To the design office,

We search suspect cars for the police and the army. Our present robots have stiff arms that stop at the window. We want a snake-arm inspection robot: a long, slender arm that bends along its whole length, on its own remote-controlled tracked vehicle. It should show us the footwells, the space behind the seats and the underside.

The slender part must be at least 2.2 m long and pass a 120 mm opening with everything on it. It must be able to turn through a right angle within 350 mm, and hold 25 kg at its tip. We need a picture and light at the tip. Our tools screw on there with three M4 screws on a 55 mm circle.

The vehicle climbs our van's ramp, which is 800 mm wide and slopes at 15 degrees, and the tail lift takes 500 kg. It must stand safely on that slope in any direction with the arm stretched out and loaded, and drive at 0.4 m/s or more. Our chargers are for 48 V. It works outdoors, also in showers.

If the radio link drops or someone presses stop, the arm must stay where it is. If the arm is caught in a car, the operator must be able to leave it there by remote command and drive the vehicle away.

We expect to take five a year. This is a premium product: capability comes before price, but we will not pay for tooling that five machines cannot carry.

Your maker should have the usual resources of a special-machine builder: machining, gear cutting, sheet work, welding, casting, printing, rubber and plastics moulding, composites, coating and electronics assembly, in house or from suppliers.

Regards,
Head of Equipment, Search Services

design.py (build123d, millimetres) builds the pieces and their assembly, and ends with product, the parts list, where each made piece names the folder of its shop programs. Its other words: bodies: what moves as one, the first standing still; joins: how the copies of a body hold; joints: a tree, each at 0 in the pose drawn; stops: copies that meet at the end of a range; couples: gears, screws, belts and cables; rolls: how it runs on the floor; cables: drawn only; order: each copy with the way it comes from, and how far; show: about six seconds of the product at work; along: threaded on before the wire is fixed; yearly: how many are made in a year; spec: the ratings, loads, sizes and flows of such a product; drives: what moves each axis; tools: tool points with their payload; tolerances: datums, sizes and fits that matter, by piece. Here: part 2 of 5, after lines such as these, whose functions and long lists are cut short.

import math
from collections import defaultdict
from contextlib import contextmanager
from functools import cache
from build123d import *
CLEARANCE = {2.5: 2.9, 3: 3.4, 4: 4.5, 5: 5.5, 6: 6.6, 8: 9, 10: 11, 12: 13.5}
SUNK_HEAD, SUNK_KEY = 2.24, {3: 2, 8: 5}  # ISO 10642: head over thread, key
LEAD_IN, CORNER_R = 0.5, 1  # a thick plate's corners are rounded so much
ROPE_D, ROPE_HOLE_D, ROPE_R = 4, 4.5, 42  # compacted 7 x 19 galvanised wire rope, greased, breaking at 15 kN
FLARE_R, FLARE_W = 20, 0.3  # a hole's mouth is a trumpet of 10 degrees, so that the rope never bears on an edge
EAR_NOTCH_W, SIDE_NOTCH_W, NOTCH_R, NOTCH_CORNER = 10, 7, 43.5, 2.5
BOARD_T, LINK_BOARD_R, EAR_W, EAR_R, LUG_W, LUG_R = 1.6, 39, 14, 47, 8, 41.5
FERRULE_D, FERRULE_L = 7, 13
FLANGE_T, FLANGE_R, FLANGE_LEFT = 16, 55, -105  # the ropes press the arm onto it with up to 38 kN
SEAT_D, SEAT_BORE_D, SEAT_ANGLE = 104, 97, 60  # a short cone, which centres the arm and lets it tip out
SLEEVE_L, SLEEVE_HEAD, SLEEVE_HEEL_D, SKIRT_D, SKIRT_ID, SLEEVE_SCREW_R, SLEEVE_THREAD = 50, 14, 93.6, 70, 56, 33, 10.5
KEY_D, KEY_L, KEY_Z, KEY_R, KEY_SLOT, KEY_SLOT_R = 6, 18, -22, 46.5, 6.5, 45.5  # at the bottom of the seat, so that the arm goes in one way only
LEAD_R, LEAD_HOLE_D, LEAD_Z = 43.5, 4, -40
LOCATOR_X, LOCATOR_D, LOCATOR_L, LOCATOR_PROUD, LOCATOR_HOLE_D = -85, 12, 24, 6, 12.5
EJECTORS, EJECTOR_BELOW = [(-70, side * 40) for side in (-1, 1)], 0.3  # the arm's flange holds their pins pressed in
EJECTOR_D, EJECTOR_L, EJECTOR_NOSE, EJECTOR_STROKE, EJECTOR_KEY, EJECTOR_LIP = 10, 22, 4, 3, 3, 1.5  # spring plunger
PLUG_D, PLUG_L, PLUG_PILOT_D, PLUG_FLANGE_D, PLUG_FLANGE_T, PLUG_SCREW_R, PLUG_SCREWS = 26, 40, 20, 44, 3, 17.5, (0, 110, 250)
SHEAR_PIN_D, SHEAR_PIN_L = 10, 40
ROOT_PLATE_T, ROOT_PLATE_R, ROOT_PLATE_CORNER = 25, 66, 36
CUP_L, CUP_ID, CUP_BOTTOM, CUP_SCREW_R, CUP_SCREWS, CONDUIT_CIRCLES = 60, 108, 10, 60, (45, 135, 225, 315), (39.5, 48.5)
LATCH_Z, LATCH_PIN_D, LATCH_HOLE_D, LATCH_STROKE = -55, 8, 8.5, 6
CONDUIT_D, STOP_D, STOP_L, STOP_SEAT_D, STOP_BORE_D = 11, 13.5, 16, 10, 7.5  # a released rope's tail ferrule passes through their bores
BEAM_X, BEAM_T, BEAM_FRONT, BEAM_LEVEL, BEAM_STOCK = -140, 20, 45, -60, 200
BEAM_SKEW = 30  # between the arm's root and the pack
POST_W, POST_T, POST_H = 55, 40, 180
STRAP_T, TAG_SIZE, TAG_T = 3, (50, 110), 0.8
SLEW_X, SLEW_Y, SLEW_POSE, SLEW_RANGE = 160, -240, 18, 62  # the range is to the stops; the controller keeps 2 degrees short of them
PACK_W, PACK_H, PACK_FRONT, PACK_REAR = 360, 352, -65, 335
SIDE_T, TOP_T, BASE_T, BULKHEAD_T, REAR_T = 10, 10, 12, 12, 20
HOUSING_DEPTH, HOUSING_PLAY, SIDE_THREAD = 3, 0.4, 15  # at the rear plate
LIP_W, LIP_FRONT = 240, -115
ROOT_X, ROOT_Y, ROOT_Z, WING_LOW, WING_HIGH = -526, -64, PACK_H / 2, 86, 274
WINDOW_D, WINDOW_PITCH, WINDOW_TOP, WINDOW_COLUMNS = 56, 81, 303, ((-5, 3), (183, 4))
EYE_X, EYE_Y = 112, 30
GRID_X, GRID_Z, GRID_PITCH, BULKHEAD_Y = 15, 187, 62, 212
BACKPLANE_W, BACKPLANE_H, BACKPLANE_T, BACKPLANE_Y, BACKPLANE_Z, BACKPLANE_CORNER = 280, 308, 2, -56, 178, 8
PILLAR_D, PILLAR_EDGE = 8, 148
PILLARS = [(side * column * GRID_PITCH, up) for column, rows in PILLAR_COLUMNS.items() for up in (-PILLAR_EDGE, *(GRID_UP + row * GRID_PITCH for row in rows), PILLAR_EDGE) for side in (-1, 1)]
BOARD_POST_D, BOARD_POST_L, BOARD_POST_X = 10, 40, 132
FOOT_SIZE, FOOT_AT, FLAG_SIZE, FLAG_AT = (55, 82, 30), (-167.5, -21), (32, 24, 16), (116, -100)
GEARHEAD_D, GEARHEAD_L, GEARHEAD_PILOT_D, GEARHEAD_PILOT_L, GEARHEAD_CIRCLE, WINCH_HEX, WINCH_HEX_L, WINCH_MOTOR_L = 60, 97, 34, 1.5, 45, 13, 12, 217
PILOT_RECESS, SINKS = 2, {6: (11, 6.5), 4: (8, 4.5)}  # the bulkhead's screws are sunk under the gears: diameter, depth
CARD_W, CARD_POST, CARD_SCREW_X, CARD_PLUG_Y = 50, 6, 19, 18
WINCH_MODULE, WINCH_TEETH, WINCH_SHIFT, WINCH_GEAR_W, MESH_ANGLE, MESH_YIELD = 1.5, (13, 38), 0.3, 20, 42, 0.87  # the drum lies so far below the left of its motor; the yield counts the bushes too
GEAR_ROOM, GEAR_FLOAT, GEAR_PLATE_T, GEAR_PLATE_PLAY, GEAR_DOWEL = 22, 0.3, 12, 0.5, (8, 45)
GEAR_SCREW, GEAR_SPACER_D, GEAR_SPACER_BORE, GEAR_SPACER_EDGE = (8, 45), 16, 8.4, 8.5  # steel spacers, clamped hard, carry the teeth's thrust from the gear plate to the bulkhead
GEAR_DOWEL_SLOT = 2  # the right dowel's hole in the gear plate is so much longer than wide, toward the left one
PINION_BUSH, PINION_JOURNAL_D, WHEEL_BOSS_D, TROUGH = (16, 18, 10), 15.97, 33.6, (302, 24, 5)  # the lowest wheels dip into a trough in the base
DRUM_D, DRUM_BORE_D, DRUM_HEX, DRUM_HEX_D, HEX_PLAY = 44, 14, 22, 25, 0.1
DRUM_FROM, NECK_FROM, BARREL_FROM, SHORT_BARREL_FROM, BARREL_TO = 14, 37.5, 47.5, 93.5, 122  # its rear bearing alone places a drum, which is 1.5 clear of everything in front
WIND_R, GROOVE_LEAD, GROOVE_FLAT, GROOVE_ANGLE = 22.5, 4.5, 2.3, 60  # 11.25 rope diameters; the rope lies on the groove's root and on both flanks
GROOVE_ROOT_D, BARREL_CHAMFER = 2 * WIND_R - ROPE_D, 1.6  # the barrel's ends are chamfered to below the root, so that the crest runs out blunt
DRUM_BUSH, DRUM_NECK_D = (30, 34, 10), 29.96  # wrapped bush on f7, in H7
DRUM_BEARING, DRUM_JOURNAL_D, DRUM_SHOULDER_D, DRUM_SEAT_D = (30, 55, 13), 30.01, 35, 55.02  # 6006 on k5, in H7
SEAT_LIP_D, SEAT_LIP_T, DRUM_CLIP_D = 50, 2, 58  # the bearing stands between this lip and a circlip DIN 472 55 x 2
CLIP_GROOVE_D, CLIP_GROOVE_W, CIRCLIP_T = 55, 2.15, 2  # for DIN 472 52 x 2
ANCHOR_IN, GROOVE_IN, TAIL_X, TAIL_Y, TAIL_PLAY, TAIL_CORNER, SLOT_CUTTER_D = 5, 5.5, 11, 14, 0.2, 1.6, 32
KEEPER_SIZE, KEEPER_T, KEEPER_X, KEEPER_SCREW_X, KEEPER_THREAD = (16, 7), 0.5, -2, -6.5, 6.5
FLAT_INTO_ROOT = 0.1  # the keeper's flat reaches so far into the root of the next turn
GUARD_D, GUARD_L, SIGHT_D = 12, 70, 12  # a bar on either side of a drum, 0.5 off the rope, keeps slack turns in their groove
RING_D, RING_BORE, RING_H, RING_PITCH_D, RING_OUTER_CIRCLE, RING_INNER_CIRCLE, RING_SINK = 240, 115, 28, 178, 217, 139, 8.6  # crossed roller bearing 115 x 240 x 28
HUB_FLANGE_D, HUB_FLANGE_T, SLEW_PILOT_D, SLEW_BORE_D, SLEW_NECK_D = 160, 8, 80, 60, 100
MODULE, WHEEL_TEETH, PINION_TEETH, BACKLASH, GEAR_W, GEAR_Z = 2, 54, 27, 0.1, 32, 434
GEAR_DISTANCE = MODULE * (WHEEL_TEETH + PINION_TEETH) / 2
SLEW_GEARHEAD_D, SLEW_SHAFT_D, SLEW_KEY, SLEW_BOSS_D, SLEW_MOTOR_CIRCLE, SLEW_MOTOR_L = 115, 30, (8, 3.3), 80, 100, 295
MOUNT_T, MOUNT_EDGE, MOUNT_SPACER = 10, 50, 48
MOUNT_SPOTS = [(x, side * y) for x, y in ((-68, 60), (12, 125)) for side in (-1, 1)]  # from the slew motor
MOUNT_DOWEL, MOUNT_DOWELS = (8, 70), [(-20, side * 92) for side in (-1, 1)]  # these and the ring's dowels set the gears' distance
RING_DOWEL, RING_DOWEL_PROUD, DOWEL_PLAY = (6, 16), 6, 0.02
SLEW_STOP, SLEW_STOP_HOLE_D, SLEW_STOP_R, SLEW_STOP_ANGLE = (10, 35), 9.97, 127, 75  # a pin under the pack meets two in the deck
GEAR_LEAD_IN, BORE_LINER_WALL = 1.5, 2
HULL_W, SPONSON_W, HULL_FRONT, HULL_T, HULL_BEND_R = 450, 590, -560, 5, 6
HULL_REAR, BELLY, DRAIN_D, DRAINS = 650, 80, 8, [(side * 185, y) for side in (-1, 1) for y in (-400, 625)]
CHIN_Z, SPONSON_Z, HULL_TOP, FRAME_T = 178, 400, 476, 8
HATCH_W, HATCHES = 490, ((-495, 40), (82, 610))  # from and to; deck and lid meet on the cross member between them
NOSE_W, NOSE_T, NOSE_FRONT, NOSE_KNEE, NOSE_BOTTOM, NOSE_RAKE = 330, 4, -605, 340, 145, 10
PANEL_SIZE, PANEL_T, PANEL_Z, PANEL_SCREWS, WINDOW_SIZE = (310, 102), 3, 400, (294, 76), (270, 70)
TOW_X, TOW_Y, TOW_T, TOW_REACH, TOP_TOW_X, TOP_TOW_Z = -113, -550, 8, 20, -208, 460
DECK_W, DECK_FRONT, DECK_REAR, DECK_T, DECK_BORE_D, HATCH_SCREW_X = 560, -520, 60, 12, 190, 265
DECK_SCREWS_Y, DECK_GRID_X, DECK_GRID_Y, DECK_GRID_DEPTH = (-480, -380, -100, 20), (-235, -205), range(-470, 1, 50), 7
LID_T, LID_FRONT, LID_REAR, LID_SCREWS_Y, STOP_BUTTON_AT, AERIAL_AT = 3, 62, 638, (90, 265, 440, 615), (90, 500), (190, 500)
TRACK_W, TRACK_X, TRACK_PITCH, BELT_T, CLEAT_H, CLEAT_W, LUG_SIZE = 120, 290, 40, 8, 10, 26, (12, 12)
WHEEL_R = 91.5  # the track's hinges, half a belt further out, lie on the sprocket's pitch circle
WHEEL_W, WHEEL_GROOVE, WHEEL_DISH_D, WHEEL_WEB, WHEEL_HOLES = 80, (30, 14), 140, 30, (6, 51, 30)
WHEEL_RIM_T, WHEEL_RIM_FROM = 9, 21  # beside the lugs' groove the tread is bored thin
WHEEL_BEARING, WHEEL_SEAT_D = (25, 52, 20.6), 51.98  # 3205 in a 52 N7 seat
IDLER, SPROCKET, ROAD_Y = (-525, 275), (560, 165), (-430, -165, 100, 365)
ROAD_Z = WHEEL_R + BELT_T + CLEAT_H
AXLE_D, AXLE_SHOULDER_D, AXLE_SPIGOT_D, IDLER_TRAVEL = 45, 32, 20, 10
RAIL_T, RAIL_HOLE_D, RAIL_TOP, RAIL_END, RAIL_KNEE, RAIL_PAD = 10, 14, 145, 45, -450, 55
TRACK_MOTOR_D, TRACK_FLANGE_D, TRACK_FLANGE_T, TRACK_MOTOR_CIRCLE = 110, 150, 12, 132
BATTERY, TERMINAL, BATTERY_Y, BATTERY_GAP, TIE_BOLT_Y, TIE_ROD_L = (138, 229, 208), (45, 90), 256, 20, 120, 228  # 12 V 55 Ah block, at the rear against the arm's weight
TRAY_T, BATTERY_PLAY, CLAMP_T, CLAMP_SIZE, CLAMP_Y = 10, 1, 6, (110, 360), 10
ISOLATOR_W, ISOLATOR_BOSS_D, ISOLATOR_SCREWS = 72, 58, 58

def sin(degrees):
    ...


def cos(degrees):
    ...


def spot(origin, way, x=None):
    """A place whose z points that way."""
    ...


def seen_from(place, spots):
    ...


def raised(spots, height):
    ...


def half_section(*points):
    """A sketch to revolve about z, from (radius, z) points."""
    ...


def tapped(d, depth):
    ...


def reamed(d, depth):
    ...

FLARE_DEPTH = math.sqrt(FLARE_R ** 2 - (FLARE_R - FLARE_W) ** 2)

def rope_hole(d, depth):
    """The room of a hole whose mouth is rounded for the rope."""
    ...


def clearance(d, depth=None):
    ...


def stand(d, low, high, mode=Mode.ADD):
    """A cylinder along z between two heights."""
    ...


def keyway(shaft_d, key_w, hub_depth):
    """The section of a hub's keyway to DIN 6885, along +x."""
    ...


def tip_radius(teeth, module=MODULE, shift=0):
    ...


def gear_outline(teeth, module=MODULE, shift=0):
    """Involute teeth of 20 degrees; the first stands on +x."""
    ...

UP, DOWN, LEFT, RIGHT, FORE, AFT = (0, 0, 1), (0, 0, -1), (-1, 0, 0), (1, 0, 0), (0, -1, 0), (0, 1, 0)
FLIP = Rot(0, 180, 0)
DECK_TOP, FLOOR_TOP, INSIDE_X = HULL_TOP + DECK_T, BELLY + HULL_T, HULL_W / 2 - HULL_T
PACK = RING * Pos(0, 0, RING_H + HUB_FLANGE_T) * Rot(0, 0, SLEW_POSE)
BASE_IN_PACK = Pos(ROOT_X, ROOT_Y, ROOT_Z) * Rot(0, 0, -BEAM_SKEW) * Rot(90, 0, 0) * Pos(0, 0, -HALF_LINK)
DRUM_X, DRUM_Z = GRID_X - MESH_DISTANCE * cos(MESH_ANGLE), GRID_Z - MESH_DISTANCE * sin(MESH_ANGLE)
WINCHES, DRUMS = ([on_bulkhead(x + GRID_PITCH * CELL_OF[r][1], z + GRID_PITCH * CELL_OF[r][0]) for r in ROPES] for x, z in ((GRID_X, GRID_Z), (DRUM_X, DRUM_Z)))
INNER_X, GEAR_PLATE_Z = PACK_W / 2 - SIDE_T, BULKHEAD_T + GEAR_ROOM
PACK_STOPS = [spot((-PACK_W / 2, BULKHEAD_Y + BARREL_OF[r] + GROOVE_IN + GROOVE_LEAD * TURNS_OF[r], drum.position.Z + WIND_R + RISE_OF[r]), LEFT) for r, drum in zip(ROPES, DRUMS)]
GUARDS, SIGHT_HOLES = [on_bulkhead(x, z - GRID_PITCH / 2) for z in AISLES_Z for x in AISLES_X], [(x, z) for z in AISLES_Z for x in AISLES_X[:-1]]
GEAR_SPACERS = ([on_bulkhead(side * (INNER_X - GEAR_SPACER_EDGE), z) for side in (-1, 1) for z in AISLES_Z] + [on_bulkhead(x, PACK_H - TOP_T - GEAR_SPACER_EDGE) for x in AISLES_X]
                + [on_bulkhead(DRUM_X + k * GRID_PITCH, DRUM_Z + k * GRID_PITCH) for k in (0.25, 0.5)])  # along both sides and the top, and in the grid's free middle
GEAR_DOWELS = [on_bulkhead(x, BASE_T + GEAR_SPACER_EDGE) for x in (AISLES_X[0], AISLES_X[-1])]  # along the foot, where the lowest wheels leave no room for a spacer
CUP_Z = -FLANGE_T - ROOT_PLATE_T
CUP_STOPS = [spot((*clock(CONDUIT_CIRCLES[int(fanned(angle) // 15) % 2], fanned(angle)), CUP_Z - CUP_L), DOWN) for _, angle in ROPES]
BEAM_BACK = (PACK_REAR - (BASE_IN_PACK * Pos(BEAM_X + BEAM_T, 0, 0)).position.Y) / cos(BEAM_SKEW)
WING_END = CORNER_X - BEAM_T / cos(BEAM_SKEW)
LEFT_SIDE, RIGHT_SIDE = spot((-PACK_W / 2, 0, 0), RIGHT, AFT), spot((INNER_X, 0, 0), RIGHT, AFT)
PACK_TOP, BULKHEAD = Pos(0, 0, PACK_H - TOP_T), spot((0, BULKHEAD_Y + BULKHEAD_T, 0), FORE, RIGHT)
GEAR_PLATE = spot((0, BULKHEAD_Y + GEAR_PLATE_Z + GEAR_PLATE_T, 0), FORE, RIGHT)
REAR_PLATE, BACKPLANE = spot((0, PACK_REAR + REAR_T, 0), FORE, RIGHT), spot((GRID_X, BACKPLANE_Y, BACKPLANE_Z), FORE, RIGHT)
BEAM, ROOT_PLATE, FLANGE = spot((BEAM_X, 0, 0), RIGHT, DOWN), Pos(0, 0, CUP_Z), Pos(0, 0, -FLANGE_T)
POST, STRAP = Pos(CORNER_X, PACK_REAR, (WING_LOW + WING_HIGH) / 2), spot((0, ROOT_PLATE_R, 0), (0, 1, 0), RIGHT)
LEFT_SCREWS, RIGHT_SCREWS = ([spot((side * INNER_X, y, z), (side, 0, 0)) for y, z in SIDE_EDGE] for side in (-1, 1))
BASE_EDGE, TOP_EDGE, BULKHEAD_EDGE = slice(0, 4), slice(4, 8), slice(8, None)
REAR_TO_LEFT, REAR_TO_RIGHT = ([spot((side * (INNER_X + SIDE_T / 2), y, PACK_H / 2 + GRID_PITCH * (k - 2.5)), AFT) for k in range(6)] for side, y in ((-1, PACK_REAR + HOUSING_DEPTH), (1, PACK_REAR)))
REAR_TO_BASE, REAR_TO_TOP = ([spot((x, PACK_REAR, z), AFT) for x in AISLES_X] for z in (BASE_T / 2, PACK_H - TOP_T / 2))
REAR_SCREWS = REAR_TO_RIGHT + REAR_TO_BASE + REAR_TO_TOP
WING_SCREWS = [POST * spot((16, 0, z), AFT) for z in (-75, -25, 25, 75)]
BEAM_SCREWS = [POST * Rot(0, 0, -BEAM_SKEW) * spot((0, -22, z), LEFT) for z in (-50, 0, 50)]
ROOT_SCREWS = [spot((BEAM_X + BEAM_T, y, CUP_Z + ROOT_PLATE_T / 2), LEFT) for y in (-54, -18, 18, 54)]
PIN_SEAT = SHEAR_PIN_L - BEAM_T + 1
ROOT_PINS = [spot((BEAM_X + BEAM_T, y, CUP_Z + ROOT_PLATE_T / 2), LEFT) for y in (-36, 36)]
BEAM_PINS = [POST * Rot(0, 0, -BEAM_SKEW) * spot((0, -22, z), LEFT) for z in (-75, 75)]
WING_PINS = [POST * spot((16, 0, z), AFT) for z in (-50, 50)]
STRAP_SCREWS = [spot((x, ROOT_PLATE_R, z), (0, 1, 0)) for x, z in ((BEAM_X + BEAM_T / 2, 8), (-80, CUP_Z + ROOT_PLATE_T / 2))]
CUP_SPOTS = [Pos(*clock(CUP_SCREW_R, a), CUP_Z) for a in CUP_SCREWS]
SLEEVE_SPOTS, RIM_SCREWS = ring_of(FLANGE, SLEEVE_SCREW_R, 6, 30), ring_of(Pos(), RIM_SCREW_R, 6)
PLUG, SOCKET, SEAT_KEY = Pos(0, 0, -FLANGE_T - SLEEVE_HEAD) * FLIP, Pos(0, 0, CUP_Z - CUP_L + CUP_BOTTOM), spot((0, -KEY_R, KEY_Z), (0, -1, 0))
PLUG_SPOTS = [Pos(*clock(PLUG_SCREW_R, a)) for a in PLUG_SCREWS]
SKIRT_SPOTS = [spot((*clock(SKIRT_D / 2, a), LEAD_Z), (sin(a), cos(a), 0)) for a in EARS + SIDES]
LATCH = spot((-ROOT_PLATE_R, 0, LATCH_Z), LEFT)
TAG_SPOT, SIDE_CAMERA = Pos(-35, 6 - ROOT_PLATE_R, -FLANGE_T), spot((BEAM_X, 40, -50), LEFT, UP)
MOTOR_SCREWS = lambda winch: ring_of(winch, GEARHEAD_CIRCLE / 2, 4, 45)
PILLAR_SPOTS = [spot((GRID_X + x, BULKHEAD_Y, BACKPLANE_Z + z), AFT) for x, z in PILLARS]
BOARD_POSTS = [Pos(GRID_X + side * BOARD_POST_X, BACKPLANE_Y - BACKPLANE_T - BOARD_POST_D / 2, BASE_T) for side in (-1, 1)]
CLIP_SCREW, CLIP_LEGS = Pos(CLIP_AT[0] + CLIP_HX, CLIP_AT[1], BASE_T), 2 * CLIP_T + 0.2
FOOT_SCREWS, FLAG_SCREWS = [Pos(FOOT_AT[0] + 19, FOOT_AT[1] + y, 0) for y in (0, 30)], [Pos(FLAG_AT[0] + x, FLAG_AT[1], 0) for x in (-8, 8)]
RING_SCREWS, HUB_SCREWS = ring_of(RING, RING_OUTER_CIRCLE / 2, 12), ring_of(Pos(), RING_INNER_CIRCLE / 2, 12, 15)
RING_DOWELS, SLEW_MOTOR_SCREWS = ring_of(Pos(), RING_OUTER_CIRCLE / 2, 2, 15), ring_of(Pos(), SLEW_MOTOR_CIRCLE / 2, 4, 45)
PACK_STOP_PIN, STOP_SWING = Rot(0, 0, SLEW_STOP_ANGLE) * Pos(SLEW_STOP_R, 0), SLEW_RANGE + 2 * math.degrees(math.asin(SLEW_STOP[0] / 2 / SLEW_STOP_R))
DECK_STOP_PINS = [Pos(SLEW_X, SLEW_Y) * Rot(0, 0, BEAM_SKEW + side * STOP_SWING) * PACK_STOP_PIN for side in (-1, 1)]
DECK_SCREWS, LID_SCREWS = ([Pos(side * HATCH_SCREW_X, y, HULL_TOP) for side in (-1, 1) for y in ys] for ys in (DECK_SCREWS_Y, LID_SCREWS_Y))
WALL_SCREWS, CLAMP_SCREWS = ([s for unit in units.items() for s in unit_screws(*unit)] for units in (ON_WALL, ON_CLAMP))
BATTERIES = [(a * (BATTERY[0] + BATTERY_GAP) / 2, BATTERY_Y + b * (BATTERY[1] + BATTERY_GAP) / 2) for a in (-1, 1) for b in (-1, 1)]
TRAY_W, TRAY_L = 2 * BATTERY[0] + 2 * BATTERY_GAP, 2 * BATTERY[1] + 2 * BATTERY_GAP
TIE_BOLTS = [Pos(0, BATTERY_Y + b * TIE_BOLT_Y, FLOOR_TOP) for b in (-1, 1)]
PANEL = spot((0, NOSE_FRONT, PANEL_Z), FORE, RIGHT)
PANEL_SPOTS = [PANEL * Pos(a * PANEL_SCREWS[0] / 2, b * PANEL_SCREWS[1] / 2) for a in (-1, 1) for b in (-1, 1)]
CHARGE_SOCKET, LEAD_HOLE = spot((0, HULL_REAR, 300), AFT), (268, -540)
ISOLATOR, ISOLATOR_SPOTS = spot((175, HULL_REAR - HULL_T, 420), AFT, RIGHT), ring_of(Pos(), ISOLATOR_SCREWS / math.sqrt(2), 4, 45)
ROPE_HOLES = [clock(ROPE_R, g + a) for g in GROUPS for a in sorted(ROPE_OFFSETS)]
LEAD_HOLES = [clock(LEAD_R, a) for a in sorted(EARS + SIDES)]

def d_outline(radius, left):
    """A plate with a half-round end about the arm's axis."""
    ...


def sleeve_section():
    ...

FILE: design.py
def make_base_sleeve():
    """The arm's cone, with a skirt for the latch. Once the pin is drawn and the ropes go slack, the arm's weight tips it out over the flange's lower edge."""
    with BuildPart() as sleeve:
        revolve(sleeve_section(), Axis.Z)
        with Locations(*[Pos(*at, -SLEEVE_HEAD) * FLIP for at in ROPE_HOLES]):
            add(rope_hole(ROPE_HOLE_D, SLEEVE_HEAD), mode=Mode.SUBTRACT)
        with Locations(*LEAD_HOLES):
            Hole(LEAD_HOLE_D / 2)
        with BuildSketch():
            with Locations((0, -KEY_SLOT_R - 5)):
                RectangleRounded(KEY_SLOT, 10, NOTCH_CORNER)
        extrude(amount=-SLEEVE_HEAD, mode=Mode.SUBTRACT)
        with Locations(*seen_from(FLANGE, SLEEVE_SPOTS)):
            tapped(4, SLEEVE_THREAD)
        with Locations(*seen_from(FLANGE, [PLUG * s for s in PLUG_SPOTS])):
            tapped(3, 7)
        with Locations(*seen_from(FLANGE, SKIRT_SPOTS)):
            Hole(LEAD_HOLE_D / 2, (SKIRT_D - SKIRT_ID) / 2 + 1)
        with Locations(FLANGE.inverse() * LATCH):
            Hole(LATCH_HOLE_D / 2, ROOT_PLATE_R - SKIRT_ID / 2 + 1)
    return sleeve.part


def make_root_plate():
    with BuildPart() as plate:
        with BuildSketch() as outline:
            with Locations((ROOT_PLATE_R, 0)):
                Rectangle(ROOT_PLATE_R - BEAM_X - BEAM_T, 2 * ROOT_PLATE_R, align=(Align.MAX, Align.CENTER))
            chamfer(outline.vertices().group_by(Axis.X)[-1], ROOT_PLATE_CORNER)
        extrude(amount=ROOT_PLATE_T)
        with Locations((0, 0, ROOT_PLATE_T)):
            CounterSinkHole(SEAT_BORE_D / 2, SEAT_D / 2, counter_sink_angle=SEAT_ANGLE)
        with Locations(*raised(seen_from(ROOT_PLATE, CUP_SPOTS), ROOT_PLATE_T)):
            CounterBoreHole(CLEARANCE[5] / 2, 9.5 / 2, 10)
        with Locations((LOCATOR_X, 0, ROOT_PLATE_T)):
            reamed(LOCATOR_D, LOCATOR_L - LOCATOR_PROUD)
        with Locations(*EJECTORS):
            Hole(EJECTOR_D / 2)
        with Locations(ROOT_PLATE.inverse() * SEAT_KEY):
            stand(KEY_D, 0, ROOT_PLATE_R, Mode.SUBTRACT)
        with Locations(*seen_from(ROOT_PLATE, ROOT_SCREWS)):
            tapped(10, 23)
        with Locations(*seen_from(ROOT_PLATE, ROOT_PINS)):
            Hole(SHEAR_PIN_D / 2, PIN_SEAT)
        with Locations(*seen_from(ROOT_PLATE, STRAP_SCREWS[1:])):
            tapped(5, 9)
        with Locations(*seen_from(ROOT_PLATE, [TAG_SPOT])):
            tapped(3, 7)
    return plate.part


def cup_section():
    outer, inner, floor = ROOT_PLATE_R, CUP_ID / 2, CUP_BOTTOM - CUP_L
    return half_section((inner + LEAD_IN, 0), (outer, 0), (outer, 1 - CUP_L), (outer - 1, -CUP_L), (PLUG_PILOT_D / 2, -CUP_L), (PLUG_PILOT_D / 2, floor), (inner, floor), (inner, -LEAD_IN))


def make_conduit_cup():
    """Takes the conduits' thrust, and gives the ropes room to close in on their circle."""
    with BuildPart() as cup:
        revolve(cup_section(), Axis.Z)
        with Locations(*seen_from(ROOT_PLATE, [SOCKET * s for s in PLUG_SPOTS])):
            Hole(3 / 2, CUP_BOTTOM)
        with Locations(*seen_from(ROOT_PLATE, CUP_STOPS)):
            Hole(STOP_SEAT_D / 2, CUP_BOTTOM + 1)
        with Locations(*seen_from(ROOT_PLATE, CUP_SPOTS)):
            tapped(5, 12)
        with Locations(ROOT_PLATE.inverse() * LATCH):
            Hole(16 / 2, ROOT_PLATE_R - CUP_ID / 2 + 2)  # M16 x 1.5 for the latch
    return cup.part


def stop_section():
    seat, bore, socket = STOP_SEAT_D / 2 + 0.015, STOP_BORE_D / 2, CONDUIT_D / 2 + 0.1
    with BuildSketch(Plane.XZ) as section:
        with BuildLine():
            Polyline((bore + FLARE_W, -8), (seat - LEAD_IN, -8), (seat, LEAD_IN - 8), (seat, 0), (STOP_D / 2, 0), (STOP_D / 2, STOP_L), (socket, STOP_L), (socket, 4), (bore, 4), (bore, FLARE_DEPTH - 8))
            RadiusArc((bore, FLARE_DEPTH - 8), (bore + FLARE_W, -8), -FLARE_R)
        make_face()
    return section.sketch


def make_conduit_stop():
    with BuildPart() as stop:
        revolve(stop_section(), Axis.Z)
    return stop.part


def beam_outline():
    low, high = WING_LOW - ROOT_Z, WING_HIGH - ROOT_Z
    knee = BEAM_BACK - 45
    return [(-BEAM_FRONT, -ROOT_PLATE_R), (-BEAM_LEVEL, -ROOT_PLATE_R), (knee, low), (BEAM_BACK, low), (BEAM_BACK, high), (knee, high), (-BEAM_LEVEL, ROOT_PLATE_R), (-BEAM_FRONT, ROOT_PLATE_R)]


def make_side_beam():
    with BuildPart() as beam:
        with BuildSketch():
            Polygon(*beam_outline(), align=None)
        extrude(amount=BEAM_T)
        split(bisect_by=Plane((BEAM_BACK, 0, BEAM_T), z_dir=(-cos(BEAM_SKEW), 0, sin(BEAM_SKEW))))  # the mitre that lies on the wing
        with Locations(*seen_from(BASE_IN_PACK * BEAM, BEAM_SCREWS)):
            clearance(8)
        with Locations(*seen_from(BEAM, ROOT_SCREWS)):
            clearance(10)
        with Locations(*seen_from(BEAM, ROOT_PINS), *seen_from(BASE_IN_PACK * BEAM, BEAM_PINS)):
            Hole(SHEAR_PIN_D / 2)
        with Locations(BEAM.inverse() * SIDE_CAMERA):
            Hole(5 / 2)
        with Locations(*seen_from(BEAM, STRAP_SCREWS[:1])):
            tapped(5, 9)
    return beam.part


def make_corner_post():
    toe = -POST_T * math.tan(math.radians(BEAM_SKEW))
    with BuildPart() as post:
        with BuildSketch():
            Polygon((0, 0), (toe, -POST_T), (toe + POST_W, -POST_T), (toe + POST_W, 0), align=None)
        extrude(amount=POST_H / 2, both=True)
        with Locations(*seen_from(POST, WING_SCREWS + BEAM_SCREWS)):
            tapped(8, 17)
        with Locations(*seen_from(POST, WING_PINS + BEAM_PINS)):
            Hole(SHEAR_PIN_D / 2, PIN_SEAT)
    return post.part


def make_corner_strap():
    with BuildPart() as strap:
        with BuildSketch() as outline:
            Polygon((BEAM_X, -20), (BEAM_X + BEAM_T, -20), (BEAM_X + BEAM_T, FLANGE_T), (-68, FLANGE_T), (-68, -CUP_Z), (BEAM_X, -CUP_Z), align=None)
            fillet(outline.vertices(), 2)
        extrude(amount=STRAP_T)
        with Locations(*seen_from(STRAP, STRAP_SCREWS)):
            clearance(5)
    return strap.part


def make_warning_tag():
    with BuildPart() as tag:
        with BuildSketch():
            with Locations((0, 4.5 - TAG_SIZE[1] / 2)):
                RectangleRounded(*TAG_SIZE, 2)
        extrude(amount=TAG_T)
        clearance(3)
    return tag.part


# ---------------------------------------------------------------- pack
def make_pack_side(left):
    place, screws, rear = (LEFT_SIDE, LEFT_SCREWS, REAR_TO_LEFT) if left else (RIGHT_SIDE, RIGHT_SCREWS, REAR_TO_RIGHT)
    with BuildPart() as side:
        with BuildSketch():
            with Locations((PACK_FRONT, 0)):
                Rectangle(rear[0].position.Y - PACK_FRONT, PACK_H, align=Align.MIN)
            with Locations(*[(y, WINDOW_TOP - WINDOW_PITCH * k) for y, count in WINDOW_COLUMNS for k in range(count)]):
                Circle(WINDOW_D / 2, mode=Mode.SUBTRACT)
        extrude(amount=SIDE_T)
        with Locations(*seen_from(place, screws)):
            clearance(5)
        with Locations(*seen_from(place, rear)):
            tapped(5, SIDE_THREAD)
        if left:
            with Locations(*seen_from(place, PACK_STOPS)):
                Hole(STOP_SEAT_D / 2)
    return side.part


def trough():
    with BuildSketch(Plane.XY.offset(BASE_T)) as pocket:
        with Locations((DRUM_X, BULKHEAD_Y + BULKHEAD_T + GEAR_ROOM / 2)):
            SlotOverall(*TROUGH[:2])
    return pocket.sketch


def make_pack_base():
    pocket = trough()
    with BuildPart() as base:
        with BuildSketch():
            Polygon((-INNER_X, PACK_REAR), (-INNER_X, PACK_FRONT), (-LIP_W / 2 - 15, LIP_FRONT), (LIP_W / 2 + 15, LIP_FRONT), (INNER_X, PACK_FRONT), (INNER_X, PACK_REAR), align=None)
            Circle(SLEW_PILOT_D / 2, mode=Mode.SUBTRACT)
        extrude(amount=BASE_T)
        extrude(pocket, -TROUGH[2], mode=Mode.SUBTRACT)
        with Locations(*HUB_SCREWS):
            clearance(8)
        with Locations(*FOOT_SCREWS, *FLAG_SCREWS):
            clearance(5)
        with Locations(*BOARD_POSTS):
            clearance(4)
        with Locations(CLIP_SCREW):
            Hole(5 / 2)
        with Locations(PACK_STOP_PIN):
            Hole(SLEW_STOP_HOLE_D / 2)
        with Locations(*LEFT_SCREWS[BASE_EDGE], *RIGHT_SCREWS[BASE_EDGE], *REAR_TO_BASE):
            tapped(5, 12)
    return base.part


def make_pack_top():
    with BuildPart() as top:
        with BuildSketch():
            with Locations((0, PACK_FRONT)):
                Rectangle(2 * INNER_X, PACK_REAR - PACK_FRONT, align=(Align.CENTER, Align.MIN))
        extrude(amount=TOP_T)
        with Locations((-EYE_X, EYE_Y), (EYE_X, EYE_Y)):
            Hole(8 / 2)
        with Locations(*seen_from(PACK_TOP, LEFT_SCREWS[TOP_EDGE] + RIGHT_SCREWS[TOP_EDGE] + REAR_TO_TOP)):
            tapped(5, 12)
    return top.part


SUNK_SCREWS = {6: [s for winch in WINCHES for s in MOTOR_SCREWS(winch)], 4: PILLAR_SPOTS}

def make_motor_bulkhead():
    winches = seen_from(BULKHEAD, WINCHES)
    with BuildPart() as bulkhead:
        with BuildSketch():
            with Locations((0, BASE_T)):
                Rectangle(2 * INNER_X, PACK_H - BASE_T - TOP_T, align=(Align.CENTER, Align.MIN))
        extrude(amount=BULKHEAD_T)
        with Locations(*winches):
            Hole(PINION_BUSH[1] / 2)
            stand(GEARHEAD_PILOT_D, 0, PILOT_RECESS, Mode.SUBTRACT)
        for d, spots in SUNK_SCREWS.items():
            with Locations(*raised(seen_from(BULKHEAD, spots), BULKHEAD_T)):
                CounterBoreHole(CLEARANCE[d] / 2, SINKS[d][0] / 2, SINKS[d][1])
        with Locations(*seen_from(BULKHEAD, GEAR_SPACERS)):
            Hole(GEAR_SCREW[0] / 2)
        with Locations(*seen_from(BULKHEAD, GEAR_DOWELS)):
            Hole(GEAR_DOWEL[0] / 2)
        with Locations(*seen_from(BULKHEAD, LEFT_SCREWS[BULKHEAD_EDGE] + RIGHT_SCREWS[BULKHEAD_EDGE])):
            tapped(5, 12)
    return bulkhead.part


def dowel_slot():
    left, right = (s.position for s in seen_from(GEAR_PLATE, GEAR_DOWELS))
    with BuildSketch() as slot:
        with Locations((right.X, right.Y)):
            SlotCenterToCenter(GEAR_DOWEL_SLOT, GEAR_DOWEL[0] + DOWEL_PLAY, math.degrees(math.atan2(right.Y - left.Y, right.X - left.X)))
    return slot.sketch


def make_gear_plate():
    """Shuts the gears in with their grease, and carries the bushes of pinions and drums. The ropes pull its edge against the left side.
    A round hole on the left dowel places it, and a slot on the right one keeps it from turning."""
    slot = dowel_slot()
    with BuildPart() as plate:
        with BuildSketch():
            with Locations((-INNER_X, BASE_T + GEAR_PLATE_PLAY)):
                Rectangle(2 * INNER_X - GEAR_PLATE_PLAY, PACK_H - BASE_T - TOP_T - 2 * GEAR_PLATE_PLAY, align=Align.MIN)
        extrude(amount=GEAR_PLATE_T)
        for d, spots in ((DRUM_BUSH[1], DRUMS), (PINION_BUSH[1], WINCHES), (6, GUARDS), (CLEARANCE[GEAR_SCREW[0]], GEAR_SPACERS), (GEAR_DOWEL[0] + DOWEL_PLAY, GEAR_DOWELS[:1])):
            with Locations(*seen_from(GEAR_PLATE, spots)):
                Hole(d / 2)
        extrude(slot, GEAR_PLATE_T, mode=Mode.SUBTRACT)
    return plate.part


CLIP_DEPTH = REAR_T - SEAT_LIP_T - DRUM_BEARING[2]  # lip and groove are cut from the same face


def make_rear_plate():
    """Carries the drums' bearings, and in a housing the conduits' thrust on the left side; its wing carries the arm's bracket.
    Each drum goes in and out by itself through its bearing's seat, where its rope is hooked on; sight holes show how the turns lie."""
    edge = PACK_W / 2
    with BuildPart() as plate:
        with BuildSketch() as outline:
            Polygon((-edge, 0), (edge, 0), (edge, PACK_H), (-edge, PACK_H), (-edge, WING_HIGH), (WING_END, WING_HIGH), (WING_END, WING_LOW), (-edge, WING_LOW), align=None)
            fillet(outline.vertices().filter_by(lambda v: abs(v.X + edge) < 1 and 0 < v.Y < PACK_H), 12)
            fillet(outline.vertices().filter_by(lambda v: v.X < WING_END + 1 or not 1 < v.Y < PACK_H - 1), CORNER_R)
        extrude(amount=REAR_T)
        with Locations(*[(drum.position.X, drum.position.Z) for drum in DRUMS]):
            Hole(SEAT_LIP_D / 2)
            with Locations(FLIP):
                CounterSinkHole(DRUM_SEAT_D / 2, DRUM_SEAT_D / 2 + LEAD_IN, REAR_T - SEAT_LIP_T, 90)
            stand(DRUM_CLIP_D, CLIP_DEPTH - CLIP_GROOVE_W, CLIP_DEPTH, Mode.SUBTRACT)
        with Locations(*SIGHT_HOLES):
            Hole(SIGHT_D / 2)
        with Locations((-INNER_X, 0, REAR_T)):
            Box(SIDE_T + HOUSING_PLAY, PACK_H, HOUSING_DEPTH, align=(Align.MAX, Align.MIN, Align.MAX), mode=Mode.SUBTRACT)
        with Locations(*seen_from(REAR_PLATE, REAR_SCREWS + REAR_TO_LEFT)):
            clearance(5)
        with Locations(*seen_from(REAR_PLATE, WING_PINS)):
            Hole(SHEAR_PIN_D / 2)
        with Locations(*seen_from(REAR_PLATE, WING_SCREWS)):
            clearance(8)
    return plate.part


JOURNAL_Z = PACK_REAR + SEAT_LIP_T - BULKHEAD_Y
GEARS_FROM, GEARS_TO, WHEEL_FROM = BULKHEAD_T + GEAR_FLOAT, GEAR_PLATE_Z - GEAR_FLOAT, BULKHEAD_T + (GEAR_ROOM - WINCH_GEAR_W) / 2
DRUM_BUSH_Z, PINION_END = GEAR_PLATE_Z + GEAR_PLATE_T - DRUM_BUSH[2], GEAR_PLATE_Z + PINION_BUSH[2] + LEAD_IN
WINCH_PINION, WINCH_WHEEL = (WINCH_TEETH[0], WINCH_MODULE, WINCH_SHIFT), (WINCH_TEETH[1], WINCH_MODULE, -WINCH_SHIFT)


def hexagon(flats):
    with BuildSketch() as outline:
        RegularPolygon(flats / 2, 6, major_radius=False)
    return outline.sketch


def outside_of(outline, z):
    """What is cut from a round blank to leave that outline."""
    with BuildSketch(Plane.XY.offset(z)) as waste:
        Circle(GRID_PITCH)
        add(outline, mode=Mode.SUBTRACT)
    return waste.sketch


def winch_pinion_section(stock=0):
    """stock is left on the journals, to be ground."""
    corners, journal, tip = WINCH_HEX / 2 / cos(30) - 0.1, PINION_JOURNAL_D / 2 + stock, tip_radius(*WINCH_PINION)
    return half_section((0, -WINCH_HEX_L), (corners - 1, -WINCH_HEX_L), (corners, 1 - WINCH_HEX_L), (corners, PILOT_RECESS), (journal, PILOT_RECESS + LEAD_IN), (journal, GEARS_FROM), (tip, GEARS_FROM),
                        (tip, GEARS_TO - LEAD_IN), (tip - LEAD_IN, GEARS_TO), (journal, GEARS_TO), (journal, PINION_END - LEAD_IN), (journal - LEAD_IN, PINION_END), (0, PINION_END))


def make_winch_pinion():
    """Runs in a bush on either side of its teeth; its hexagon floats in the gearhead's socket, which so bears no side load."""
    gaps, flats = outside_of(gear_outline(*WINCH_PINION), GEARS_FROM), outside_of(hexagon(WINCH_HEX), -WINCH_HEX_L)
    with BuildPart() as pinion:
        revolve(winch_pinion_section(), Axis.Z)
        extrude(gaps, GEARS_TO - GEARS_FROM, mode=Mode.SUBTRACT)
        extrude(flats, WINCH_HEX_L + GEARHEAD_PILOT_L, mode=Mode.SUBTRACT)
    return pinion.part


def winch_wheel_section():
    bore, boss, tip, back, end = DRUM_HEX / 2, WHEEL_BOSS_D / 2, tip_radius(*WINCH_WHEEL), WHEEL_FROM + WINCH_GEAR_W, DRUM_BUSH_Z - GEAR_FLOAT
    return half_section((bore, GEARS_FROM), (boss, GEARS_FROM), (boss, WHEEL_FROM), (tip - LEAD_IN, WHEEL_FROM), (tip, WHEEL_FROM + LEAD_IN), (tip, back), (boss, back), (boss, end - LEAD_IN), (boss - LEAD_IN, end), (bore, end))


def make_winch_wheel():
    """Sits on the drum's hexagon. While the drum is out, its boss keeps it in line in the gear plate's bore."""
    gaps, bore = outside_of(gear_outline(*WINCH_WHEEL), WHEEL_FROM), hexagon(DRUM_HEX + HEX_PLAY)
    with BuildPart() as wheel:
        revolve(winch_wheel_section(), Axis.Z)
        extrude(gaps, WINCH_GEAR_W, mode=Mode.SUBTRACT)
        extrude(bore, DRUM_BUSH_Z, mode=Mode.SUBTRACT)
    return wheel.part


def drum_section(barrel_from):
    barrel, corners, neck, shoulder, journal, bore, end = DRUM_D / 2, DRUM_HEX_D / 2, DRUM_NECK_D / 2, DRUM_SHOULDER_D / 2, DRUM_JOURNAL_D / 2, DRUM_BORE_D / 2, JOURNAL_Z + DRUM_BEARING[2]
    return half_section((bore, DRUM_FROM), (corners - 2, DRUM_FROM), (corners, DRUM_FROM + 2), (corners, NECK_FROM), (neck - 1, NECK_FROM), (neck, NECK_FROM + LEAD_IN), (neck, barrel_from),
                        (barrel - BARREL_CHAMFER, barrel_from), (barrel, barrel_from + BARREL_CHAMFER), (barrel, BARREL_TO - BARREL_CHAMFER), (barrel - BARREL_CHAMFER, BARREL_TO),
                        (shoulder, BARREL_TO), (shoulder, JOURNAL_Z), (journal, JOURNAL_Z), (journal, end - LEAD_IN), (journal - LEAD_IN, end), (bore, end))


def groove_turn():
    """One left-hand turn of the rope's groove, from +y."""
    root, depth = GROOVE_ROOT_D / 2, (DRUM_D - GROOVE_ROOT_D) / 2 + 0.2
    mouth = GROOVE_FLAT / 2 + depth * math.tan(math.radians(GROOVE_ANGLE / 2))
    section = half_section((root, -GROOVE_FLAT / 2), (root + depth, -mouth), (root + depth, mouth), (root, GROOVE_FLAT / 2))
    with BuildPart() as turn:
        with BuildLine() as path:
            Helix(GROOVE_LEAD, GROOVE_LEAD, root, lefthand=True)
        sweep(section, path.line, is_frenet=True)
    return Rot(0, 0, 90) * turn.part


TAIL_BEND_R = (WIND_R ** 2 - TAIL_X ** 2 - TAIL_Y ** 2) / (2 * (WIND_R - TAIL_Y))  # of the rope, from the ferrule's end until it meets the groove at a tangent
TAIL_BEND_AT, TAIL_BEND = (TAIL_X, TAIL_Y - TAIL_BEND_R), math.degrees(math.atan2(TAIL_X, TAIL_Y - TAIL_BEND_R))
SLOT_PATH_R, KEEPER_Y = TAIL_BEND_R + (SLOT_CUTTER_D - ROPE_D - TAIL_PLAY) / 2, TAIL_Y + FERRULE_D / 2
keeper_seat = lambda barrel_from: spot((0, KEEPER_Y, barrel_from + ANCHOR_IN), AFT, RIGHT)


def tail_pocket():
    with BuildSketch() as pocket:
        with Locations((TAIL_X - FERRULE_L / 2, 0)):
            RectangleRounded(FERRULE_L + TAIL_PLAY, FERRULE_D + TAIL_PLAY, TAIL_CORNER)
    return pocket.sketch


def keeper_flat():
    """Its corners, on the keeper's seat. The rear wall follows the groove's lead, so that no thin rest of a crest stands on it."""
    half, front = DRUM_D / 2, (FERRULE_D + TAIL_PLAY) / 2
    rear, rise = GROOVE_IN + GROOVE_LEAD - GROOVE_FLAT / 2 + FLAT_INTO_ROOT - ANCHOR_IN, half * GROOVE_LEAD / (math.pi * GROOVE_ROOT_D)
    return [(-half, rise - rear), (half, -rise - rear), (half, front), (-half, front)]


def make_winch_drum(barrel_from):
    """The rope's tail ferrule is hooked in the pocket, under its keeper. Only when the last turn is paid out, which the release command alone may do, does the rope lift it out.
    To put a rope on, its tail is fished out through the bearing's seat and hooked in; the motor then winds while the drum is pushed home, so that the turns go on square.
    The short drums leave room for the far ropes to pass their necks."""
    turn, seat, pocket, flats = groove_turn(), keeper_seat(barrel_from), tail_pocket(), outside_of(hexagon(DRUM_HEX), DRUM_FROM)
    with BuildPart() as drum:
        revolve(drum_section(barrel_from), Axis.Z)
        extrude(flats, NECK_FROM - DRUM_FROM, mode=Mode.SUBTRACT)
        with BuildSketch(Plane(seat)):
            Polygon(*keeper_flat(), align=None)
        extrude(amount=DRUM_D, mode=Mode.SUBTRACT)
        with Locations(seat * Pos(KEEPER_SCREW_X, 0)):
            tapped(3, KEEPER_THREAD)
        extrude(seat * pocket, -FERRULE_D, mode=Mode.SUBTRACT)
        with BuildSketch(Plane.XY.offset(barrel_from + ANCHOR_IN)):
            with BuildLine(mode=Mode.PRIVATE) as path:
                CenterArc(TAIL_BEND_AT, SLOT_PATH_R, 90, -TAIL_BEND)
            SlotArc(path.wire(), SLOT_CUTTER_D)
        extrude(amount=(ROPE_D + TAIL_PLAY) / 2, both=True, mode=Mode.SUBTRACT)
        for k in range(-2, math.floor((BARREL_TO - barrel_from) / GROOVE_LEAD)):
            add(Pos(0, 0, barrel_from + GROOVE_IN + k * GROOVE_LEAD) * turn, mode=Mode.SUBTRACT)
    return drum.part


def make_ferrule_keeper():
    """A springy tongue over the ferrule's tail, which keeps it in its pocket while the rope is slack."""
    with BuildPart() as keeper:
        with BuildSketch():
            with Locations((KEEPER_X, 0)):
                RectangleRounded(*KEEPER_SIZE, 1)
        extrude(amount=KEEPER_T)
        with Locations((KEEPER_SCREW_X, 0)):
            clearance(3)
    return keeper.part


PILLAR_L = BULKHEAD_Y - BACKPLANE_Y


def make_board_pillar():
    with BuildPart() as pillar:
        stand(PILLAR_D, -PILLAR_L, 0)
        with Locations(Pos(), Pos(0, 0, -PILLAR_L) * FLIP):
            tapped(4, 10)
    return pillar.part


def make_board_post():
    with BuildPart() as post:
        stand(BOARD_POST_D, 0, BOARD_POST_L)
        with Locations(FLIP):
            tapped(4, 10)
    return post.part


def make_pack_foot():
    with BuildPart() as foot:
        Box(*FOOT_SIZE, align=(Align.CENTER, Align.CENTER, Align.MAX))
        with BuildSketch(Plane((-FOOT_SIZE[0] / 2, 0, -FOOT_SIZE[2] / 2), x_dir=AFT, z_dir=RIGHT)):
            RectangleRounded(FOOT_SIZE[1] - 16, FOOT_SIZE[2] - 10, 7)
        extrude(amount=15, mode=Mode.SUBTRACT)
        with Locations(*seen_from(Pos(*FOOT_AT), FOOT_SCREWS)):
            tapped(5, 10)
    return foot.part


def make_pack_toe():
    with BuildPart() as toe:
        Box(*FLAG_SIZE, align=(Align.CENTER, Align.CENTER, Align.MAX))
        with Locations(*seen_from(Pos(*FLAG_AT), FLAG_SCREWS)):
            Hole(5 / 2)
    return toe.part


def make_servo_card():
    with BuildPart() as card:
        with BuildSketch():
            RectangleRounded(CARD_W, CARD_W, 3)
            with Locations((-CARD_SCREW_X, 0), (CARD_SCREW_X, 0)):
                Circle(3.2 / 2, mode=Mode.SUBTRACT)
        extrude(amount=BOARD_T)
    return card.part


def make_backplane():
    with BuildPart() as board:
        with BuildSketch():
            RectangleRounded(BACKPLANE_W, BACKPLANE_H, BACKPLANE_CORNER)
            with Locations(*PILLARS):
                Circle(4.3 / 2, mode=Mode.SUBTRACT)
        extrude(amount=BACKPLANE_T)
    return board.part


# ---------------------------------------------------------------- slew
HUB_GEAR_Z = GEAR_Z - PACK.position.Z


def slew_hub_section():
    bore, pilot, flange, seat, neck, tip = SLEW_BORE_D / 2, SLEW_PILOT_D / 2 - 0.02, HUB_FLANGE_D / 2, RING_BORE / 2 - 0.02, SLEW_NECK_D / 2, tip_radius(WHEEL_TEETH)
    under = -HUB_FLANGE_T
    return half_section((bore, 2), (bore + 2, 4), (pilot - LEAD_IN, 4), (pilot, 4 - LEAD_IN), (pilot, 0), (flange, 0), (flange, under), (seat, under), (seat, under - 20 + LEAD_IN), (seat - LEAD_IN, under - 20),
                        (neck, under - 20), (neck, HUB_GEAR_Z + GEAR_W), (tip, HUB_GEAR_Z + GEAR_W), (tip, HUB_GEAR_Z + GEAR_LEAD_IN), (tip - GEAR_LEAD_IN, HUB_GEAR_Z), (bore + 2, HUB_GEAR_Z), (bore, HUB_GEAR_Z + 2))


def make_slew_hub():
    """Flange, pilot and gear in one; the pack's cables go through its bore."""
    with BuildPart() as hub:
        revolve(slew_hub_section(), Axis.Z)
        with BuildSketch(Plane.XY.offset(HUB_GEAR_Z)):
            Circle(HUB_FLANGE_D / 2)
            add(gear_outline(WHEEL_TEETH), mode=Mode.SUBTRACT)
        extrude(amount=GEAR_W, mode=Mode.SUBTRACT)
        with Locations(*HUB_SCREWS):
            clearance(8, HUB_FLANGE_T)
    return hub.part


def pinion_section():
    bore, tip, width = SLEW_SHAFT_D / 2, tip_radius(PINION_TEETH), GEAR_W + 2
    return half_section((bore, 0), (tip, 0), (tip, width - GEAR_LEAD_IN), (tip - GEAR_LEAD_IN, width), (bore, width))


def make_slew_pinion():
    with BuildPart() as pinion:
        revolve(pinion_section(), Axis.Z)
        with BuildSketch():
            Circle(SLEW_BOSS_D / 2)
            add(gear_outline(PINION_TEETH), mode=Mode.SUBTRACT)
        extrude(amount=GEAR_W + 2, mode=Mode.SUBTRACT)
        extrude(keyway(SLEW_SHAFT_D, *SLEW_KEY), GEAR_W + 2, mode=Mode.SUBTRACT)
    return pinion.part


def make_slew_mount():
    (x0, y0), (x1, y1) = MOUNT_SPOTS[1], MOUNT_SPOTS[3]
    with BuildPart() as mount:
        with BuildSketch() as outline:
            Polygon((x0 - 14, -y0 - 10), (x1 - 8, -y1 - 16), (MOUNT_EDGE, -y1 - 16), (MOUNT_EDGE, y1 + 16), (x1 - 8, y1 + 16), (x0 - 14, y0 + 10), align=None)
            fillet(outline.vertices(), 8)
        extrude(amount=MOUNT_T)
        Hole(SLEW_BOSS_D / 2)
        with Locations(*MOUNT_SPOTS):
            clearance(8)
        with Locations(*MOUNT_DOWELS):
            Hole((MOUNT_DOWEL[0] + DOWEL_PLAY) / 2)
        with Locations(*raised(SLEW_MOTOR_SCREWS, MOUNT_T)):
            CounterSinkHole(CLEARANCE[8] / 2, 8 * SUNK_HEAD / 2, counter_sink_angle=90)
    return mount.part


under_motor = lambda spots: [Pos(SLEW_X - GEAR_DISTANCE + x, SLEW_Y + y) for x, y in spots]
DECK_TAPS, DECK_GRID = raised(RING_SCREWS, -DECK_TOP) + under_motor(MOUNT_SPOTS), [Pos(x, y, DECK_T) for x in DECK_GRID_X for y in DECK_GRID_Y]
DECK_DOWELS = {RING_DOWEL[0]: [Pos(SLEW_X, SLEW_Y) * s for s in RING_DOWELS], MOUNT_DOWEL[0]: under_motor(MOUNT_DOWELS), SLEW_STOP_HOLE_D: DECK_STOP_PINS}


def make_deck():
    with BuildPart() as deck:
        with BuildSketch():
            with Locations((0, (DECK_FRONT + DECK_REAR) / 2)):
                RectangleRounded(DECK_W, DECK_REAR - DECK_FRONT, 6)
            with Locations((SLEW_X, SLEW_Y)):
                Circle(DECK_BORE_D / 2, mode=Mode.SUBTRACT)
        extrude(amount=DECK_T)
        for d, spots in ((8, DECK_TAPS), *DECK_DOWELS.items()):
            with Locations(*spots):
                Hole(d / 2)
        with Locations(*DECK_GRID):
            tapped(6, DECK_GRID_DEPTH)  # blind, against rain
        with Locations(*[(s.position.X, s.position.Y, DECK_T) for s in DECK_SCREWS]):
            CounterSinkHole(CLEARANCE[8] / 2, 8 * SUNK_HEAD / 2, counter_sink_angle=90)
    return deck.part


# ---------------------------------------------------------------- hull
def folded(points, thickness, radius):
    """The section of a folded sheet, from the corners of its middle line."""
    with BuildSketch() as section:
        with BuildLine():
            FilletPolyline(*points, radius=radius + thickness / 2)
        trace(line_width=thickness)
    return section.sketch


MID = HULL_T / 2
CHIN_Y, TUB_FRONT, TUB_REAR = HULL_FRONT + HULL_T + CHIN_Z - BELLY, HULL_FRONT + HULL_T, HULL_REAR - HULL_T
SIDE_FOLD = [(HULL_W / 2 - MID, BELLY), (HULL_W / 2 - MID, SPONSON_Z + MID), (SPONSON_W / 2 - MID, SPONSON_Z + MID), (SPONSON_W / 2 - MID, HULL_TOP - FRAME_T)]  # x, z
FLOOR_FOLD = [(TUB_REAR, BELLY + MID), (CHIN_Y + MID * math.tan(math.pi / 8), BELLY + MID), (TUB_FRONT + MID * sin(45), CHIN_Z + MID * sin(45))]  # y, z
NOSE_MID = NOSE_FRONT + NOSE_T / 2
NOSE_FOLD = [(HULL_FRONT, HULL_TOP - NOSE_T / 2), (NOSE_MID, HULL_TOP - NOSE_T / 2), (NOSE_MID, NOSE_KNEE),
             (NOSE_MID + (NOSE_KNEE - NOSE_BOTTOM - NOSE_T / 2) * math.tan(math.radians(NOSE_RAKE)), NOSE_BOTTOM + NOSE_T / 2), (CHIN_Y + BELLY - NOSE_BOTTOM - NOSE_T, NOSE_BOTTOM + NOSE_T / 2)]  # y, z


def side_cutouts():
    """Seen from the side: the axles' holes, the idler's slot, and the track motor's seat."""
    with BuildSketch() as cuts:
        with Locations(*[(y, ROAD_Z) for y in ROAD_Y]):
            Circle(AXLE_SPIGOT_D / 2 + 0.15)
        with Locations(IDLER):
            SlotCenterToCenter(2 * IDLER_TRAVEL, AXLE_SPIGOT_D + 0.3)
        with Locations(SPROCKET):
            Circle(TRACK_MOTOR_D / 2 + 0.25)
            with PolarLocations(TRACK_MOTOR_CIRCLE / 2, 6):
                Circle(CLEARANCE[8] / 2)
    return cuts.sketch


def make_hull_side(left):
    with BuildPart() as side:
        extrude(Plane.XZ.offset(-TUB_FRONT) * folded(SIDE_FOLD, HULL_T, HULL_BEND_R), TUB_REAR - TUB_FRONT, dir=AFT)
        with BuildSketch(Plane.YZ):
            add(side_cutouts())
            Polygon((TUB_FRONT, BELLY), (CHIN_Y, BELLY), (TUB_FRONT, CHIN_Z), align=None)
        extrude(amount=HULL_W / 2, mode=Mode.SUBTRACT)
        if left:
            mirror(about=Plane.YZ, mode=Mode.REPLACE)
    return side.part


def make_hull_floor():
    with BuildPart() as floor:
        extrude(Plane.YZ * folded(FLOOR_FOLD, HULL_T, HULL_BEND_R), INSIDE_X, both=True)
        with Locations(*DRAINS):
            Hole(DRAIN_D / 2)
    return floor.part


def make_axle_rail():
    """Welded inside a side, it spreads the stub axles' moments."""
    rear, knee, (idler_y, idler_z) = ROAD_Y[-1] + RAIL_END, RAIL_KNEE, IDLER
    nose = TUB_FRONT + HULL_T
    with BuildPart() as rail:
        with BuildSketch():
            Polygon((rear, FLOOR_TOP), (rear, RAIL_TOP), (knee + 70, RAIL_TOP), (knee, RAIL_TOP + 70), (knee, idler_z + RAIL_PAD), (nose, idler_z + RAIL_PAD), (nose, FLOOR_TOP + knee - nose), (knee, FLOOR_TOP), align=None)
            with Locations(*[(y, ROAD_Z) for y in ROAD_Y]):
                Circle(RAIL_HOLE_D / 2, mode=Mode.SUBTRACT)
            with Locations((idler_y, idler_z)):
                SlotCenterToCenter(2 * IDLER_TRAVEL, RAIL_HOLE_D, mode=Mode.SUBTRACT)
        extrude(amount=RAIL_T)
    return rail.part


def make_hull_end(front):
    low, hull, wide = CHIN_Z if front else BELLY, HULL_W / 2, SPONSON_W / 2
    with BuildPart() as end:
        with BuildSketch() as outline:
            Polygon((-hull, low), (hull, low), (hull, SPONSON_Z), (wide, SPONSON_Z), (wide, HULL_TOP), (-wide, HULL_TOP), (-wide, SPONSON_Z), (-hull, SPONSON_Z), align=None)
            shoulders = outline.vertices().filter_by(lambda v: abs(v.Y - SPONSON_Z) < 1)
            fillet(shoulders.filter_by(lambda v: abs(v.X) < hull + 1), HULL_BEND_R)
            fillet(outline.vertices().filter_by(lambda v: abs(v.Y - SPONSON_Z) < 1 and abs(v.X) > wide - 1), HULL_BEND_R + HULL_T)
            if front:
                with Locations((0, PANEL_Z)):
                    RectangleRounded(*WINDOW_SIZE, 8, mode=Mode.SUBTRACT)
        extrude(amount=HULL_T)
        if not front:
            with Locations((0, CHARGE_SOCKET.position.Z)):
                Hole(20 / 2)  # M20 x 1.5 for the charging socket
            with Locations(*[(s.position.X, s.position.Z) for s in WALL_SCREWS]):
                Hole(5 / 2)
            with Locations((ISOLATOR.position.X, ISOLATOR.position.Z)):
                Hole(ISOLATOR_BOSS_D / 2 + 0.5)
                with GridLocations(ISOLATOR_SCREWS, ISOLATOR_SCREWS, 2, 2):
                    clearance(5)
    return end.part


def make_hull_frame():
    """Deck and lid are bedded on it with a sealing tape, which is not drawn"""
    with BuildPart() as frame:
        with BuildSketch():
            with Locations((0, (TUB_FRONT + TUB_REAR) / 2)):
                Rectangle(SPONSON_W, TUB_REAR - TUB_FRONT)
            for front, rear in HATCHES:
                with Locations((0, (front + rear) / 2)):
                    RectangleRounded(HATCH_W, rear - front, 20, mode=Mode.SUBTRACT)
        extrude(amount=FRAME_T)
        for d, screws in ((8, DECK_SCREWS), (6, LID_SCREWS)):
            with Locations(*[(s.position.X, s.position.Y) for s in screws]):
                Hole(d / 2)
        with Locations(LEAD_HOLE):
            Hole(16 / 2)  # M16 x 1.5 for the gland
    return frame.part


def make_nose():
    with BuildPart() as nose:
        extrude(Plane.YZ * folded(NOSE_FOLD, NOSE_T, NOSE_T), NOSE_W / 2 - NOSE_T, both=True)
        with BuildSketch(Plane(PANEL)):
            RectangleRounded(*WINDOW_SIZE, 8)
        extrude(amount=-NOSE_T, mode=Mode.SUBTRACT)
        with Locations(*PANEL_SPOTS):
            Hole(4 / 2, NOSE_T)
    return nose.part


def make_nose_cheek():
    (_, top), _, (face, knee), (heel, low), _ = NOSE_FOLD
    out = NOSE_T / 2
    with BuildPart() as cheek:
        with BuildSketch() as outline:
            Polygon((HULL_FRONT, HULL_TOP), (NOSE_FRONT, HULL_TOP), (NOSE_FRONT, knee), (heel - out, NOSE_BOTTOM), (CHIN_Y + BELLY - NOSE_BOTTOM, NOSE_BOTTOM), (TUB_FRONT, CHIN_Z), (HULL_FRONT, CHIN_Z), align=None)
            fillet(outline.vertices().filter_by(lambda v: v.X < HULL_FRONT - 1), 2 * NOSE_T)
        extrude(amount=NOSE_T)
    return cheek.part


def make_front_panel():
    with BuildPart() as panel:
        with BuildSketch():
            RectangleRounded(*PANEL_SIZE, 2)
        extrude(amount=PANEL_T)
        with Locations(*seen_from(PANEL, PANEL_SPOTS)):
            clearance(4)
    return panel.part


def make_tow_eye():
    with BuildPart() as eye:
        with BuildSketch():
            add(d_outline(18, -TOW_REACH))
            Circle(10, mode=Mode.SUBTRACT)
        extrude(amount=TOW_T)
    return eye.part


def make_rear_lid():
    with BuildPart() as lid:
        with BuildSketch():
            with Locations((0, (LID_FRONT + LID_REAR) / 2)):
                RectangleRounded(DECK_W, LID_REAR - LID_FRONT, 6)
            for d, points in ((CLEARANCE[6], [(s.position.X, s.position.Y) for s in LID_SCREWS]), (22.3, [STOP_BUTTON_AT]), (CLEARANCE[10], [AERIAL_AT])):
                with Locations(*points):
                    Circle(d / 2, mode=Mode.SUBTRACT)
        extrude(amount=LID_T)
    return lid.part

def make_battery_tray():
    """Welded to the floor round its edge, and in four notches beside each tie rod."""
    with BuildPart() as tray:
        with BuildSketch():
            with Locations((0, BATTERY_Y)):
                RectangleRounded(TRAY_W, TRAY_L, 6)
            with Locations(*BATTERIES):
                RectangleRounded(BATTERY[0] + BATTERY_PLAY, BATTERY[1] + BATTERY_PLAY, 5, mode=Mode.SUBTRACT)
            with Locations(*[(0, s.position.Y) for s in TIE_BOLTS]), GridLocations(BATTERY_GAP - BATTERY_PLAY, 60, 2, 2):
                SlotOverall(30, 8, rotation=90, mode=Mode.SUBTRACT)
        extrude(amount=TRAY_T)
        with Locations(*[(0, s.position.Y) for s in TIE_BOLTS]):
            Hole(8 / 2)
    return tray.part


def make_battery_clamp():
    with BuildPart() as clamp:
        with BuildSketch():
            with Locations((0, CLAMP_Y)):
                RectangleRounded(*CLAMP_SIZE, 6)
            with Locations((0, -TIE_BOLT_Y), (0, TIE_BOLT_Y)):
                Circle(CLEARANCE[8] / 2, mode=Mode.SUBTRACT)
        extrude(amount=CLAMP_T)
        with Locations(*[(s.position.X, s.position.Y - BATTERY_Y) for s in CLAMP_SCREWS]):
            Hole(5 / 2)
    return clamp.part


# ---------------------------------------------------------------- running gear
WHEEL_Z = TRACK_X - HULL_W / 2  # the track's middle, from the hull's side
BEARING_HALF = WHEEL_BEARING[2] / 2


def wheel_section():
    half, dish, web, seat, (groove_w, groove_depth) = WHEEL_W / 2, WHEEL_DISH_D / 2, WHEEL_WEB / 2, WHEEL_SEAT_D / 2, WHEEL_GROOVE
    hollow = lambda s: [(dish, s * web), (dish, s * WHEEL_RIM_FROM), (WHEEL_R - WHEEL_RIM_T, s * WHEEL_RIM_FROM), (WHEEL_R - WHEEL_RIM_T, s * half)]
    tread = lambda s: [*hollow(s), (WHEEL_R - 2, s * half), (WHEEL_R, s * (half - 2)), (WHEEL_R, s * groove_w / 2), (WHEEL_R - groove_depth, s * groove_w / 2)]
    clip = [(seat, BEARING_HALF + CLIP_GROOVE_W), (CLIP_GROOVE_D / 2, BEARING_HALF + CLIP_GROOVE_W), (CLIP_GROOVE_D / 2, BEARING_HALF), (seat, BEARING_HALF)]
    return half_section((seat - 3, -web), *tread(-1), *tread(1)[::-1], (seat + LEAD_IN, web), (seat, web - LEAD_IN), *clip, (seat, -BEARING_HALF), (seat - 3, -BEARING_HALF))


def make_wheel():
    count, radius, d = WHEEL_HOLES
    with BuildPart() as wheel:
        revolve(wheel_section(), Axis.Z)
        with PolarLocations(radius, count):
            Hole(d / 2)
    return wheel.part


AXLE_SPIGOT, AXLE_END = HULL_T - 0.5, WHEEL_Z + BEARING_HALF + 5
